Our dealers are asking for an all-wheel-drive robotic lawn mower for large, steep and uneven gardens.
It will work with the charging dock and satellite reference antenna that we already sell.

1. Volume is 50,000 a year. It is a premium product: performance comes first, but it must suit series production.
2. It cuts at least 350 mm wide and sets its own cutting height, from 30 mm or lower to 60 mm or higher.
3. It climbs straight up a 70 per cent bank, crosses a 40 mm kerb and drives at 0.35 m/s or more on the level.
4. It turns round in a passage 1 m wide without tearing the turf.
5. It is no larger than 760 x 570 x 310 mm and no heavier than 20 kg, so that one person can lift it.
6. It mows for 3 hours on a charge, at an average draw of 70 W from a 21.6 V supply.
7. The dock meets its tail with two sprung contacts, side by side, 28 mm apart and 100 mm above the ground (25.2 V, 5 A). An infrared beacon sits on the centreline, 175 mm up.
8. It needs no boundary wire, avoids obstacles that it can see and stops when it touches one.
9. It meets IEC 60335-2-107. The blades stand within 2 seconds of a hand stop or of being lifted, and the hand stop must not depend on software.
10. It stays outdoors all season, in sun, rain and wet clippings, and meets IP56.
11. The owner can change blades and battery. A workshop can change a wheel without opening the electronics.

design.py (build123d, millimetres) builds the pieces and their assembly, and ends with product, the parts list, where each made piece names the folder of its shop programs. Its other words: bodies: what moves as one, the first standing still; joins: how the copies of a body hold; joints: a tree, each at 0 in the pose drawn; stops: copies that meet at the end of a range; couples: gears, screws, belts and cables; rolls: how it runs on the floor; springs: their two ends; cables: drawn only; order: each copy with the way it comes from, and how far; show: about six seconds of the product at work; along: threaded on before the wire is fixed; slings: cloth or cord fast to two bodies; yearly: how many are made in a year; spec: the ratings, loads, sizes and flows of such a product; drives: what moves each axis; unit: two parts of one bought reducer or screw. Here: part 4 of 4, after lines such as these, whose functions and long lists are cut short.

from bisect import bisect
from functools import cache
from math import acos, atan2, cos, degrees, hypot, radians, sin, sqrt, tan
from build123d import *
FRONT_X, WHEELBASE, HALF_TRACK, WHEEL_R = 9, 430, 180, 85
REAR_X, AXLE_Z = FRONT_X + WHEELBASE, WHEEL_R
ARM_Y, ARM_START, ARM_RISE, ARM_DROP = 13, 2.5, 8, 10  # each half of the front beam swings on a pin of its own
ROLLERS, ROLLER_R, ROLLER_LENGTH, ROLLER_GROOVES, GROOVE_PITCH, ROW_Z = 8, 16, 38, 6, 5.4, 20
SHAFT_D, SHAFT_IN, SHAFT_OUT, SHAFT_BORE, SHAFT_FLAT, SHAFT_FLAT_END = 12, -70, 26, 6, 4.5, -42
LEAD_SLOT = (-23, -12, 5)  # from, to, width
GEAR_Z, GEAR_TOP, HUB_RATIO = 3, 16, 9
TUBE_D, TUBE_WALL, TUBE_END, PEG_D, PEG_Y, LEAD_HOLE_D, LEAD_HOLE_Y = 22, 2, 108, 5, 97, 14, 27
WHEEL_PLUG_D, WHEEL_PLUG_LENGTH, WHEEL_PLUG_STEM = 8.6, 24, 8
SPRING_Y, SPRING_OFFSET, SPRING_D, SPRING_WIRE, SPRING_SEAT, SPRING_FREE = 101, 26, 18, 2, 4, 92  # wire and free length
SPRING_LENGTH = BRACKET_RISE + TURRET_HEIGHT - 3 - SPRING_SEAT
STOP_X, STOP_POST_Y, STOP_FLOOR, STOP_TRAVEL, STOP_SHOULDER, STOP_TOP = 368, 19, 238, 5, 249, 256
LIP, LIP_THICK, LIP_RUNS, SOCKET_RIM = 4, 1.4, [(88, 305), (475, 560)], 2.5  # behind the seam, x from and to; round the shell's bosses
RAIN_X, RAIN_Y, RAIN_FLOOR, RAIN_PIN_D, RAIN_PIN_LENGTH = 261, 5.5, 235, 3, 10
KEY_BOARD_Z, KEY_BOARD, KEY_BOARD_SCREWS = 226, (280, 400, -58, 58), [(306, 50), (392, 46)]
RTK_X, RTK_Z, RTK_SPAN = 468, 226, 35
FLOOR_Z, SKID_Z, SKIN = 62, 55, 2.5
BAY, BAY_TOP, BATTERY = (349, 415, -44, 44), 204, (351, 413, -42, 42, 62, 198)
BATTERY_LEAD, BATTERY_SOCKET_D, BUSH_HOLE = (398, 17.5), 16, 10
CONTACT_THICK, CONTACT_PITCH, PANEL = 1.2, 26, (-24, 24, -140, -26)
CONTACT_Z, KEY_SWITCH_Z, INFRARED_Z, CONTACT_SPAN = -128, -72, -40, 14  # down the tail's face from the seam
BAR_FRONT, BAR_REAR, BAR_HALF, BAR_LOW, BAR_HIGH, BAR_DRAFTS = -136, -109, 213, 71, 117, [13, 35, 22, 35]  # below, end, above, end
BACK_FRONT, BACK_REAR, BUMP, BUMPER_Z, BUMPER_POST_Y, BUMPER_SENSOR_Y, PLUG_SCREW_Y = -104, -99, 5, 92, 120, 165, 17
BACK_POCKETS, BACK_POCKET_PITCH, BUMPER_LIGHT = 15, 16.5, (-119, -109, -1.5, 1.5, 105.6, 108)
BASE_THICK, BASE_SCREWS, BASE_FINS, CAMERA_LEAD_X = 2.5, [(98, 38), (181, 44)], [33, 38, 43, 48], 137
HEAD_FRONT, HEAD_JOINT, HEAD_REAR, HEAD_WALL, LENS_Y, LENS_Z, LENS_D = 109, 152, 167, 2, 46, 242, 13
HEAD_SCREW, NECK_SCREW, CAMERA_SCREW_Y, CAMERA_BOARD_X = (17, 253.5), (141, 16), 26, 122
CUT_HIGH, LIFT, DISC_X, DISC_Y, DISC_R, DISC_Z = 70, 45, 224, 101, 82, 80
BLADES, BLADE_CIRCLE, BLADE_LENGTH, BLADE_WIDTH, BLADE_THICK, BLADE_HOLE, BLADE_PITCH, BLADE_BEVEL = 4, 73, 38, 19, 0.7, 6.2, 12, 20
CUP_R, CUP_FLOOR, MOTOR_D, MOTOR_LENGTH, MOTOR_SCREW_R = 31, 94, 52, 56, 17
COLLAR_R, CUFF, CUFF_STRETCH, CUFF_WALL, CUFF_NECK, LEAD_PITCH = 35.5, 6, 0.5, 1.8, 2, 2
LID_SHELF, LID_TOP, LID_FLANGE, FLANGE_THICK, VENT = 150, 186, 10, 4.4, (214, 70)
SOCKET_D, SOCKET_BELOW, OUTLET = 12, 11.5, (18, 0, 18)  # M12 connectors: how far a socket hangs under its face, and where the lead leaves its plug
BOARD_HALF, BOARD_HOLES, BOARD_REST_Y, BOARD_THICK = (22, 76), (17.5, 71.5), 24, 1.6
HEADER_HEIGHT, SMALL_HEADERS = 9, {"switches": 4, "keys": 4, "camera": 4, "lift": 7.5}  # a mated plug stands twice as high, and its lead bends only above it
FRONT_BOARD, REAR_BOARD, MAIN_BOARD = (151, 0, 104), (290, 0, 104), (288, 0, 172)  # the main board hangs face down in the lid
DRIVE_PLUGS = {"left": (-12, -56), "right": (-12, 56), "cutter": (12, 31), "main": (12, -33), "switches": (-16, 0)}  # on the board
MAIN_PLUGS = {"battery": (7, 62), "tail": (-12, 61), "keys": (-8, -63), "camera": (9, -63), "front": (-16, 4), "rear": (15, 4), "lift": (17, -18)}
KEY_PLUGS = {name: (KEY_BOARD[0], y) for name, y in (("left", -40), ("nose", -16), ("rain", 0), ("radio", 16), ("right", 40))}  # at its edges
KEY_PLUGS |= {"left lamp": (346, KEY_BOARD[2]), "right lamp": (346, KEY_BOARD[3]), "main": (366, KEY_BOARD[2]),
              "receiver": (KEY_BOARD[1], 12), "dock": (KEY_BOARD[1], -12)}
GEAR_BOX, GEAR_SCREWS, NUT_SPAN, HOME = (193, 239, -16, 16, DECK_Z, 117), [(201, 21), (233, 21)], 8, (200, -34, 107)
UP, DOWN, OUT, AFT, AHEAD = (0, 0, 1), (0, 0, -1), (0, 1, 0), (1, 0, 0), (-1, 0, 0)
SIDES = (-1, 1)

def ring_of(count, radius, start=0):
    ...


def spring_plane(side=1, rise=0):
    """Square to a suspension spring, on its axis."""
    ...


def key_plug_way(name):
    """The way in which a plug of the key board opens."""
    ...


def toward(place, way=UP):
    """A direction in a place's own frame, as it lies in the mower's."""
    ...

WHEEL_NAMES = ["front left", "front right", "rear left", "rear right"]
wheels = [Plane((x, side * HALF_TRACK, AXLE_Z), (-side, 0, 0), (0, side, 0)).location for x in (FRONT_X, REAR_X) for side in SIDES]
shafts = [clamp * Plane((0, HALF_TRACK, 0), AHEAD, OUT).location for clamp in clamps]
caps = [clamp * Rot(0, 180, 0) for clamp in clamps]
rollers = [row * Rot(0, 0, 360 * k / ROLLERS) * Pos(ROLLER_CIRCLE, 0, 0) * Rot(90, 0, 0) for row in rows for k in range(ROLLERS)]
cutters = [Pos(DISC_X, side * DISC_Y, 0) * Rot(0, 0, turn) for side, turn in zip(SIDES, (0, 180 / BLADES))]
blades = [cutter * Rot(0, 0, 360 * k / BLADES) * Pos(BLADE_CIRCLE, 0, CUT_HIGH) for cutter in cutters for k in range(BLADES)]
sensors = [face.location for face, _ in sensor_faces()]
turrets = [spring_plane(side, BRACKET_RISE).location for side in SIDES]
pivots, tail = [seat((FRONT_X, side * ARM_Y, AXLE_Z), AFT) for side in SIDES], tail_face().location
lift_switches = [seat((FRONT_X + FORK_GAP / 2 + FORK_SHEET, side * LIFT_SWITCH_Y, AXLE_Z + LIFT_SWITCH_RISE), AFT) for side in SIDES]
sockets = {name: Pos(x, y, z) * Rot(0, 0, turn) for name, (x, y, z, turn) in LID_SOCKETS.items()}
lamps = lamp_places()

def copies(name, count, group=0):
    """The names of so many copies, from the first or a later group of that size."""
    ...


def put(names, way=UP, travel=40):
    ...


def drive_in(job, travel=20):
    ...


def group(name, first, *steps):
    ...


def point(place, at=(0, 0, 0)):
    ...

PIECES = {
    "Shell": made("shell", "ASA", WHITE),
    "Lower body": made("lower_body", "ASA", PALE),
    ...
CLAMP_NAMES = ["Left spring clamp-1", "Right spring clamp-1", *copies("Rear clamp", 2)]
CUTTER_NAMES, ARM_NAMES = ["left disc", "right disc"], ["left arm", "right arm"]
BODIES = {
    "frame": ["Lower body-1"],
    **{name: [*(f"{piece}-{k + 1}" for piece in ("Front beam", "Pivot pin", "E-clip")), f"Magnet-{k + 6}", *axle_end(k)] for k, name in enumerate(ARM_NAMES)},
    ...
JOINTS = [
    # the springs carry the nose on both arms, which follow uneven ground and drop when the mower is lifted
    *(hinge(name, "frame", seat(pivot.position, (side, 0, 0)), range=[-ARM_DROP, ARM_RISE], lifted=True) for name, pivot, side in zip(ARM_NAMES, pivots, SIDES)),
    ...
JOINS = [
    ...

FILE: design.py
    *([f"Axle grommet-{n}", holder, "press"] for n, holder in enumerate((*copies("Front beam", 2), *["Rear axle-1"] * 2, *["Pivot fork-1"] * 2), 1)),
    # the upper ties clamp the same bellows to the carrier, which is another body, and so have no join
    *(join for n in (1, 2) for join in ([f"Lift bellows-{n}", "Chassis-1", "press"], [f"Lower tie-{n}", f"Lift bellows-{n}", "clamp"])),
    *([f"{a}-{k}", f"{b}-{k}", "glue"] for k in (1, 2, 3, 4) for a, b in (("Hub stator", "Hub shaft"), ("Hub rotor", "Sun gear"),
        ("Rotor bearing inner ring", "Hub shaft"))),  # retaining compound
    *([f"{a}-{k}", f"{b}-{k}", "press"] for k in (1, 2, 3, 4) for a, b in (("Rotor bearing outer ring", "Sun gear"),
        ("Ring gear", "Hub shell"), ("Shaft seal", "Hub cover"))),
    *([f"Wheel bearing outer ring-{2 * k + n}", f"{holder}-{k + 1}", "press"] for k in range(4) for n, holder in ((1, "Hub cover"), (2, "Hub shell"))),
    *([f"Wheel bearing inner ring-{n + 1}", f"Hub shaft-{n // 2 + 1}", "glue"] for n in range(8)),  # slid on, with a retaining compound that lets go
    *([f"Roller-{n}", f"Roller core-{n}", "overmould"] for n in range(1, len(rollers) + 1)),
    *([f"Tyre-{n}", f"Rear rim-{n}", "press"] for n in (1, 2)),
    *([f"Insert M4-{n + 1}", f"Cutting disc-{n // BLADES + 1}", "press"] for n in range(len(blades))),  # they are set with heat
]


def wheel_steps(k):
    """One hub motor from its parts, and its wheel round it."""
    name, n, out, inward = WHEEL_NAMES[k], k + 1, toward(wheels[k]), toward(wheels[k], DOWN)

    def bearing(which):
        return [f"Wheel bearing {ring} ring-{2 * k + which}" for ring in ("inner", "outer")]

    steps = [group(f"{name} rotor", f"Sun gear-{n}", put([f"Rotor bearing {ring} ring-{n}" for ring in ("inner", "outer")], inward), put(f"Hub rotor-{n}", inward)),
             group(f"{name} cover", f"Hub cover-{n}", put(f"Shaft seal-{n}", out, 60), put(bearing(1), out, 60)),
             group(f"{name} shell", f"Hub shell-{n}", put(bearing(2), inward), put(f"Ring gear-{n}", inward), put(f"O-ring-{n}", inward))]
    if k < 2:
        steps += [group(f"{name} row {row + 1}", f"Roller star-{2 * (2 * k + row) + 2}",
                        put([f"@roller {ROLLERS * (2 * k + row) + m + 1}" for m in range(ROLLERS)], out),
                        put(f"Roller star-{2 * (2 * k + row) + 1}", out)) for row in (0, 1)]
        tread = [put(f"@{name} row 1", inward, 90), put(f"@{name} row 2", out, 60)]
    else:
        steps.append(group(f"{name} tread", f"Rear rim-{k - 1}", put(f"Tyre-{k - 1}", out, 90)))
        tread = [put(f"@{name} tread", out, 90)]
    return [*steps, group(f"{name} wheel", f"Hub shaft-{n}", put(f"Hub stator-{n}", out, 60), put(f"Wheel plug-{n}", inward, 15),
                          put(f"@{name} rotor", out, 60), put(f"Shaft key-{n}", toward(shafts[k], OUT), 15),
                          put(f"Planet carrier-{n}", out), put(f"@{name} cover", inward, 110), put(f"@{name} shell", out, 60),
                          *tread, drive_in(f"{name} inside", 40), drive_in(f"{name} outside", 40),
                          put(f"Wheel ring-{n}", out), put(f"Hub cap-{n}", out), drive_in(f"{name} cap"))]


def clamp_steps(k):
    name = WHEEL_NAMES[k]
    return [put(CLAMP_NAMES[k], toward(wheels[k]), 60), put(f"@{name} wheel", toward(wheels[k]), 100),
            put(f"Clamp cap-{k + 1}", toward(caps[k]), 15), drive_in(f"{name} clamp")]


back_of_tail, turret_axis = toward(tail), toward(turrets[0])
ORDER = [
    # each roller is moulded over its core, not pushed on
    *(group(f"roller {n + 1}", f"Roller core-{n + 1}", put(f"Roller-{n + 1}", toward(place)), put(f"Roller pin-{n + 1}", toward(place), 60))
      for n, place in enumerate(rollers)),
    *(step for k in range(4) for step in wheel_steps(k)),
    *(group(name, f"Cutting disc-{k + 1}", *(put(copies(piece, BLADES, k), DOWN, 15) for piece in ("Insert M4", "Blade washer", "Blade", "Blade screw")))
      for k, name in enumerate(CUTTER_NAMES)),
    group("carrier", "Lift carrier-1", put("Magnet-5", DOWN, 10), put(copies("Motor ring", 2), UP, 90),
          *(put([f"Cutter motor-{n}", f"Cutter rotor-{n}"], UP, 110) for n in (1, 2)), drive_in("cutter motors"),
          *(put(f"Cutter key-{n}", toward(place, AFT), 8) for n, place in enumerate(cutters, 1)),
          put(copies("Lift bellows", 2), DOWN, 100), {"put": copies("Upper tie", 2), "in_place": "tied"}),
    group("lid", "Lid-1", put("Lid gasket-1", DOWN), put(copies("Lid socket", len(sockets)), DOWN, 110), put(copies("Lid socket nut", len(sockets))),
          put("Main board-1", DOWN, 90), drive_in("main board"), put(["Radio module-1", "Vent membrane-1"])),
    group("chassis", "Chassis-1", put(copies("Guide rod", 2)), put(["Lift motor-1", "Lead screw-1"]), drive_in("lift motor"),
          put("Hall switch-3"), put(copies("Drive board", 2)), drive_in("drive boards"),
          put("@carrier", UP, 120), {"put": copies("Lower tie", 2), "in_place": "tied"}, put("Lead nut-1", UP, 30),
          drive_in("lift nut"), put("@lid", UP, 100), drive_in("lid"),
          put(copies("Disc shield", 2), DOWN), drive_in("shields"),
          put(copies("Cutter hub", 2), DOWN), put(copies("Hub washer", 2), DOWN), drive_in("hub 1"), drive_in("hub 2"),
          *(step for k, name in enumerate(CUTTER_NAMES) for step in (put(f"@{name}", DOWN), drive_in(f"disc {k + 1}")))),
    group("bumper bar", "Bumper bar-1", put(copies("Magnet", 2), AFT), put(copies("Bumper spring", 2), AFT)),
    group("bumper", "Bumper back-1", put(copies("Hall switch", 2), AHEAD), put("Bumper light-1"), put("@bumper bar", AHEAD, 50),
          put(copies("Bumper washer", 2), AFT), drive_in("bumper bar")),
    group("pedestal", "Camera pedestal-1", put("Heat pad-1")),
    group("camera", "Camera housing-1", put("Camera window-1", AHEAD), put("Light pipe-1", AHEAD), put("Stereo camera-1", AFT, 50),
          drive_in("camera module", 40), put("Camera cover-1", AFT), drive_in("camera cover"),
          put("@pedestal", DOWN), drive_in("neck"), put("Cable bush-1", DOWN)),
    group("stop button", "Stop cap-1", put("Stop spring-1", DOWN)),
    group("plunger", "Stop plunger-1", put(copies("Magnet", 2, 1), UP, 10)),
    group("shell", "Shell-1", *(put(f"{name} lamp lens-1", (0, side, 0)) for name, side in zip(("Left", "Right"), SIDES)),
          *(put(f"Side lamp-{n}", toward(place), 10) for n, place in enumerate(lamps, 1)),
          *(put(f"{name}-{n}", toward(place), 20) for n, place in enumerate(sensors, 1) for name in ("Sensor ring", "Ultrasonic sensor")),
          put(copies("Rain electrode", 2)), put("Keypad-1"),
          put("Key board-1", DOWN), drive_in("key board"), put("@stop button"), put("@plunger", DOWN, 50), drive_in("stop cap", 45),
          put("RTK receiver-1", DOWN), drive_in("receiver"),
          *(put(f"{name} bracket-1", (0, side, 0), 80) for name, side in zip(("Left", "Right"), SIDES)),
          drive_in("brackets"), put("@camera"), drive_in("pedestal"), put("Cable bush-2", DOWN), put("Visor-1")),
    group("fork", "Pivot fork-1", put(copies("Clinch nut", 4)), *(put(f"Pivot bush-{n}", AFT if n % 2 else AHEAD, 8) for n in range(1, 5)),
          put(copies("Arm buffer", 2), DOWN), put(copies("Lift switch", 2), AFT), put(copies("Axle grommet", 2, 2))),
    *(group(name, f"Front beam-{n}", put(f"Magnet-{n + 5}", AFT, 10), put(f"Axle grommet-{n}")) for n, name in enumerate(ARM_NAMES, 1)),
    group("hatch", "Battery hatch-1", put("Hatch gasket-1")),
    {"put": ["Lower body-1"]}, put("@bumper", AHEAD), put(copies("Bumper washer", 2, 1), AFT, 20), drive_in("bumper", 30),
    put("@fork", UP, 90), put(copies("Fork washer", 4), DOWN), drive_in("fork"),
    *(put(f"@{name}", (0, side, 0), 70) for name, side in zip(ARM_NAMES, SIDES)), put(copies("Pivot pin", 2), AFT, 42), put(copies("E-clip", 2), UP, 30),
    *(put(f"Beam boot-{n}", (0, side, 0), 70) for n, side in enumerate(SIDES, 1)),
    put("Rear axle-1", OUT, 200), put(copies("Axle saddle", 2)), drive_in("saddles"), put(copies("Axle grommet", 2, 1)),
    put("Socket ring-1"), put("Battery socket-1"), put("Battery socket nut-1", DOWN, 150),
    put("Dock panel-1", back_of_tail), put(copies("Charge contact", 2), back_of_tail), drive_in("contacts"), put(copies("Nut M3", 4), toward(tail, DOWN), 12),
    put("Safety key switch-1", back_of_tail), put("Key switch nut-1", toward(tail, DOWN), 30), put("Infrared receiver-1", toward(tail, DOWN), 20),
    put("@chassis", DOWN, 150), drive_in("chassis"), put(copies("Lead plug", len(sockets))),
    *clamp_steps(0), *clamp_steps(1), put(copies("Suspension spring", 2), turret_axis),
    {"put": ["@shell"], "path": [[0, 0, LIP + 1], [round(140 * v, 1) for v in turret_axis]]},
    drive_in("shell", 125), *clamp_steps(2), *clamp_steps(3),
    put("Battery-1", DOWN, 150), put("@hatch", DOWN), drive_in("hatch"), put("Nose cover-1", DOWN), drive_in("nose cover"),
    put(["Left rail-1", "Right rail-1"], DOWN), put(copies("Blade guard", 2), DOWN), drive_in("rails", 30),
]


def cable(d, *corners, bodies=(), finish="black rubber"):
    """A cable by way of corners, each rounded to a radius of more than three diameters; its first points lie on the bodies named."""
    corners = [Vector(*corner) for corner in corners]
    ways = [(b - a).normalized() for a, b in zip(corners, corners[1:])]
    stations = [(0, corners[0], ways[0])]
    for k, (before, after) in enumerate(zip(ways, ways[1:]), 1):
        reach = 3.2 * d * tan(radians(before.get_angle(after)) / 2)
        stations += [(k, corners[k] - before * reach, before), (k, corners[k] + after * reach, after)]
    stations.append((len(ways), corners[-1], ways[-1]))
    return {"d": d, "finish": finish, "through": [[bodies[k] if k < len(bodies) else "frame", [round(v, 2) for v in at], [round(v, 4) for v in way]]
                                                  for k, at, way in stations]}


def drive_plug(board, name):
    (x, y, z), (u, v), turn = board, DRIVE_PLUGS[name], 1 if board is FRONT_BOARD else -1
    return x + turn * u, y + turn * v, z + BOARD_THICK + SMALL_HEADERS.get(name, HEADER_HEIGHT)


def main_plug(name):
    (x, y, z), (u, v) = MAIN_BOARD, MAIN_PLUGS[name]
    return x - u, y + v, z - BOARD_THICK - SMALL_HEADERS.get(name, HEADER_HEIGHT)


def to_key_board(name, y=0):
    """Straight into a plug at the key board's edge."""
    mouth = Vector(*KEY_PLUGS[name], KEY_BOARD_Z + BOARD_THICK + 2) + Vector(0, y, 0)
    return [tuple(mouth + Vector(*key_plug_way(name)) * reach) for reach in (8, -1)]


def moved(at, x=0, y=0, z=0):
    return at[0] + x, at[1] + y, at[2] + z


def level(at, z):
    return at[0], at[1], z


def to_plug(name, straight=14, y=0, z=0):
    """Straight into the angled plug on a socket of the lid."""
    return [point(sockets[name], moved(OUTLET, reach, y, z)) for reach in (straight, 0)]


def under(name):
    """Where the lead leaves a socket inside the lid."""
    return point(sockets[name], (0, 0, -SOCKET_BELOW))


def inner_lead(d, start, first, *corners, last, end):
    """Upright out of one plug or socket as far as a height, round corners, and from another height upright into the next."""
    return cable(d, start, level(start, first), *corners, level(end, last), end)


def mirror_y(side, *corners):
    return [(x, side * y, z) for x, y, z in corners]


# Supply rails
#   Motors, 10 A rated and 20 A peak: through two 50 A MOSFET switches in series, with a soft start and both read back, to the two drive boards (10 A each) and the lift's bridge (1 A).
#   Logic, 21.6 V 1 A: through a latch that the power key or the dock sets and the controller lets go, to the converters; switched off, the mower draws 0.1 mA.
#   Standby, 21.6 V 0.2 mA: always on, to the gates of the brake switches on the drive boards.
#   Charge, 25.2 V 5 A: the two contacts at the tail -> blocking diode on the main board -> battery.
#   5 V 3 A: step-down converter on the main board -> camera, key board and its sensors; 5 V 0.5 A on each drive board -> its logic and Hall sensors; 3.3 V: a regulator on each board.
# Motors and sensors
#   Front drive board: both front hub motors and the right cutter (three phases, 5 A peak on 8 A bridges, and three Hall sensors in each cable; a thermistor
#   in the cutter's), the bumper's switches and light, and the two lift switches.
#   Rear drive board: both rear hub motors and the left cutter, the lift's home switch, whose plug bridges the lift switches' inputs.
#   Main board: lift motor with its pulse counter, camera, safety key; the tilt sensor is on the board.
#   Key board: ultrasonic sensors, rain electrodes, side lamps, satellite receiver, radio, docking receiver, keys, and the stop button's two Hall sensors.
# Stop and brakes
#   The line RUN is high only while the safety key is in, both stop sensors see their magnets, the controller agrees and a front arm carries weight.
#   When it falls, the bridges sleep, the motor rail opens, and nine MOSFETs on each drive board short the motors' phases, also with the mower switched off:
#   the discs stand within a second, and the wheels are braked to a creep. The key and the second stop sensor open the rail's second switch as well.
# Every lead from outside plugs into the closed lid. The leads between lid and chassis have loops that let the lid rise 100 mm, and the wheels' leads
# have slack to draw their sockets (14 long, which pass the tubes' holes) out of the axles' ends.
# The three leads from the tail, and the five from the nose, end in one plug each and are drawn singly
SLOT_Y, SHAFT_END_Y = HALF_TRACK + LEAD_SLOT[0] + 6, HALF_TRACK + SHAFT_IN
SOCKET_Y = SHAFT_END_Y - WHEEL_PLUG_LENGTH
TRIO = ring_of(3, 1.3, 90)
CABLES = [
    *(cable(4, *mirror_y(side, (x, SLOT_Y, AXLE_Z), (x, SHAFT_END_Y + WHEEL_PLUG_STEM, AXLE_Z)), bodies=[body] * 2)
      for side, arm in zip(SIDES, ARM_NAMES) for x, body in ((FRONT_X, arm), (REAR_X, "frame"))),
    *(cable(4, *mirror_y(side, (FRONT_X, SOCKET_Y, AXLE_Z), (FRONT_X, LEAD_HOLE_Y, AXLE_Z), (FRONT_X, LEAD_HOLE_Y, 126), (42, 46, 126), (52, 48, 84),
                         (82, 52, 84), (100, 52, 168)), *to_plug(name, 26), bodies=[arm] * 2) for side, name, arm in zip(SIDES, WHEEL_NAMES, ARM_NAMES)),
    *(cable(4, *mirror_y(side, (REAR_X, SOCKET_Y, AXLE_Z), (REAR_X, LEAD_HOLE_Y, AXLE_Z), (REAR_X, LEAD_HOLE_Y, 125), (490, 30, 125), (490, 34, 158),
                         (420, 60, 158), (345, 72, 172), (340, 100, 192)), *to_plug(name, 22)) for side, name in zip(SIDES, WHEEL_NAMES[2:])),
    *(inner_lead(4, under(name), 101, *mirror_y(side, (168, 136, 101), (168, 136, 137)), last=137, end=drive_plug(FRONT_BOARD, plug))
      for side, name, plug in zip(SIDES, WHEEL_NAMES, ("left", "right"))),
    *(inner_lead(4, under(name), 100, *mirror_y(side, (308, 88, 100), (308, 88, 136)), last=136, end=drive_plug(REAR_BOARD, plug))
      for side, name, plug in zip(SIDES, WHEEL_NAMES[2:], ("right", "left"))),
    inner_lead(3, under("nose"), 126, (158, 48, 126), (133, 48, 142), last=142, end=drive_plug(FRONT_BOARD, "switches")),
    *(cable(4, *mirror_y(side, (DISC_X, DISC_Y + 12, CUP_FLOOR + 3 + MOTOR_LENGTH), (DISC_X, DISC_Y + 12, 180), (184, 88, 180), (184, 55, 180), (184, 54, 106), *way),
            level(drive_plug(board, "cutter"), 137), drive_plug(board, "cutter"), bodies=["lift"] * 4)
      for side, board, way in ((1, FRONT_BOARD, [(184, 12, 106), (184, 12, 137)]), (-1, REAR_BOARD, [(264.5, 54, 106), (264.5, 54, 137)]))),
    inner_lead(4.5, main_plug("front"), 135, (288, -42, 135), (284, -126, 135), (278, -126, 99), (262, -54, 99), (200, -54, 99), (178, -74, 99), (178, -74, 141),
               last=141, end=drive_plug(FRONT_BOARD, "main")),
    inner_lead(4.5, main_plug("rear"), 137, (289, -36, 123), (317, -22, 142), (283, 12, 148), last=140, end=drive_plug(REAR_BOARD, "main")),
    cable(3, (GEAR_BOX[1] + 27, 0, 114), (282, 0, 118), (296, 43, 127), (293, 49, 147), (266, 26, 146), level(main_plug("lift"), 148), main_plug("lift")),
    cable(2, moved(HOME, 7, 2, 4), (259, -30, HOME[2] + 4), (266, -16, 124), level(drive_plug(REAR_BOARD, "switches"), 124), drive_plug(REAR_BOARD, "switches")),
    *(inner_lead(d, under(name), low, last=low, end=main_plug(name)) for name, d, low in (("battery", 6, 133), ("tail", 4, 140), ("keys", 4.5, 148), ("camera", 4, 149))),
    cable(6, (BATTERY_LEAD[0], BATTERY_LEAD[1] + 11, BAY_TOP + SKIN + 5), (BATTERY_LEAD[0], 62, BAY_TOP + SKIN + 5), *to_plug("battery", 50), finish="red rubber"),
    cable(4, (CAMERA_BOARD_X + 9, 0, LENS_Z), (CAMERA_LEAD_X, 0, 230), (CAMERA_LEAD_X, 0, 186), (172, -45, 196), *to_plug("camera", 30)),
    cable(4.5, *to_key_board("main")[::-1], (362, -98, 212), *to_plug("keys", 16)),
    *(cable(2.2, point(tail, start), point(tail, moved(start, z=-14)), (450, 8 - 3 * k, 172), (425, 54, 186 + 2.5 * k), (352, 66, 190 + 2.5 * k),
            *to_plug("tail", 14, 0, 2.3 * (k - 1)), finish=finish)
      for k, (start, finish) in enumerate((((CONTACT_SPAN, CONTACT_Z + CONTACT_PITCH, -6), "red rubber"),
                                           ((-CONTACT_SPAN, CONTACT_Z + CONTACT_PITCH, -6), "black rubber"), ((0, KEY_SWITCH_Z, SKIN - 24), "black rubber")))),
    *(cable(2.2, *start, *(moved(corner, 0, *TRIO[k]) for corner in ((-106, 0, BUMPER_Z - 4.5),
                                                                     (-76, 0, BUMPER_Z - 6), (-56, -14, 92), (-20, -8, 111), (30, 0, 114))), *to_plug("nose", 20, -TRIO[k][0], TRIO[k][1]))
      for k, start in enumerate(([(BUMPER_LIGHT[0] + 2, 0, BUMPER_LIGHT[4]), (BUMPER_LIGHT[0] + 2, 0, 89)],
                                 *(mirror_y(side, (-105, BUMPER_SENSOR_Y - 7, BUMPER_Z), (-105, 140, 84.4),
                                            (-105, 38, 84.4), (-116, 22, 87), (-116, 1.3, 87)) for side in SIDES)))),
    *(cable(2.2, point(place, (0, 0, 8)), point(place, (0, 0, 16)), (48, side * 16, 96), (80, side * 8, 135), *to_plug("nose", 20, -side * 3, -1.5))
      for side, place in zip(SIDES, lift_switches)),
    cable(3, point(sensors[0], (0, 0, -12)), (96, 4, 189), (134, 16, 196), (200, -16, 212), *to_key_board("nose")),
    *(cable(3, point(sensors[n], (0, 0, -12)), point(sensors[n], (0, 0, -42)), *to_key_board(name)) for n, name in ((1, "left"), (2, "right"))),
    *(cable(2, point(place, (0, 0, 3)), point(place, (0, 0, 14)), (359, side * 188, 188), *to_key_board(name))
      for side, place, name in zip(SIDES, lamps, ("left lamp", "right lamp"))),
    *(cable(1.2, (RAIN_X, side * RAIN_Y, RAIN_FLOOR - RAIN_PIN_LENGTH), (RAIN_X, side * RAIN_Y, 212), *to_key_board("rain", side * 0.7)) for side in SIDES),
    cable(3, (DISC_X + 15, 16, LID_TOP + 4.5), (255, 16, LID_TOP + 4.5), *to_key_board("radio")),
    cable(3, (RTK_X - 28, 12, RTK_Z - 5), (RTK_X - 40, 12, RTK_Z - 5), *to_key_board("receiver")),
    cable(2.2, point(tail, (0, INFRARED_Z, -10)), point(tail, (0, INFRARED_Z, -35)), (440, -12, 208), *to_key_board("dock")),
]

product = {
    "name": "All-wheel-drive robotic lawn mower",
    "yearly": 50000,
    "pieces": PIECES,
    "bodies": BODIES,
    "joins": JOINS,
    "joints": JOINTS,
    "stops": [{"joint": joint, "at": at, "between": [a, b]} for joint, at, a, b in (
        *(stop for n, name in enumerate(ARM_NAMES, 1)
          for stop in ((name, -ARM_DROP, f"Front beam-{n}", "Lower body-1"), (name, ARM_RISE, f"Front beam-{n}", f"Arm buffer-{n}"))),
        ("lift", -LIFT, "Lift carrier-1", "Chassis-1"), ("lift", 0, "Lift carrier-1", "Lid-1"),
        ("bumper", 0, "Bumper washer-1", "Bumper back-1"), ("bumper", BUMP, "Bumper bar-1", "Bumper back-1"),
        ("stop button", 0, "Stop plunger-1", "Shell-1"), ("stop button", -STOP_TRAVEL, "Stop cap-1", "Shell-1"))],
    "couples": [*({"follows": f"{name} rotor", "drive": f"{name} wheel", "ratio": -HUB_RATIO, "between": [f"Sun gear-{k}", f"Ring gear-{k}"], "unit": True}
                  for k, name in enumerate(WHEEL_NAMES, 1)),
                {"follows": "lead screw", "drive": "lift", "ratio": -360 / LEAD_PITCH, "between": ["Lead screw-1", "Lead nut-1"], "unit": True}],
    "drives": [*({"joint": f"{name} wheel", "by": [f"Hub stator-{k}", f"Hub rotor-{k}"], "rated": rated, "peak": 2 * rated, "speed": 270}
                 for k, (name, rated) in enumerate(zip(WHEEL_NAMES, (2, 2, 4, 4)), 1)),  # the front motors get half the current
               *({"joint": name, "by": [f"Cutter motor-{k}", f"Cutter rotor-{k}"], "rated": 0.14, "peak": 0.3, "speed": 18000}
                 for k, name in enumerate(CUTTER_NAMES, 1)),
               {"joint": "lift", "by": ["Lift motor-1", "Lead screw-1"], "rated": 100, "peak": 150, "speed": 3}],

    "springs": [*({"copy": f"Suspension spring-{n}", "from": [ARM_NAMES[n - 1], point(spring_plane(side, SPRING_SEAT).location)],
                   "to": ["frame", point(spring_plane(side, SPRING_SEAT + SPRING_LENGTH).location)]} for n, side in enumerate(SIDES, 1)),
                *({"copy": f"Bumper spring-{n}", "from": ["bumper", [BAR_FRONT + SKIN, side * BUMPER_POST_Y, BUMPER_Z]],
                   "to": ["frame", [BACK_REAR - SKIN, side * BUMPER_POST_Y, BUMPER_Z]]} for n, side in enumerate(SIDES, 1)),
                {"copy": "Stop spring-1", "from": ["frame", [STOP_X, 0, STOP_FLOOR - 1]], "to": ["stop button", [STOP_X, 0, STOP_TOP - 2]]}],
    "slings": [*([copy, "frame", arm] for copy, arm in zip(copies("Beam boot", 2), ARM_NAMES)),
               *([copy, "frame", "lift"] for copy in copies("Lift bellows", 2))],
    "rolls": {"along": [-1, 0, 0], "wheels": [*([f"{name} wheel", *copies("Roller", 2 * ROLLERS, k)] for k, name in enumerate(WHEEL_NAMES[:2])),
                                              *([f"{name} wheel", f"Tyre-{k}"] for k, name in enumerate(WHEEL_NAMES[2:], 1))]},
    "cables": CABLES,
    "order": ORDER,
    "show": [{"move": {"lift": -30, "left disc": 720, "right disc": -720}, "seconds": 1.2},
             {"move": {"roll": 800, "left disc": 4320, "right disc": -4320}, "seconds": 2.5, "steady": True},
             {"move": {"bumper": BUMP, "roll": 810, "left disc": 4680, "right disc": -4680}, "seconds": 0.3},
             {"move": {"bumper": 0, "roll": 500, "lift": 0, "left disc": 5760, "right disc": -5760}, "seconds": 1.5},
             {"move": {"left arm": ARM_RISE - 1}, "seconds": 0.3}, {"move": {"left arm": 0, "right arm": ARM_RISE - 1}, "seconds": 0.5}, {"move": {"right arm": 0}, "seconds": 0.3},
             {"move": {"stop button": -STOP_TRAVEL}, "seconds": 0.3}, {"move": {"stop button": 0}, "seconds": 0.3}],
    "spec": {"size": [690, 513, 273], "grams": 17600, "volts": 21.6, "watts": 70, "ip": 56, "run_hours": 3},
}
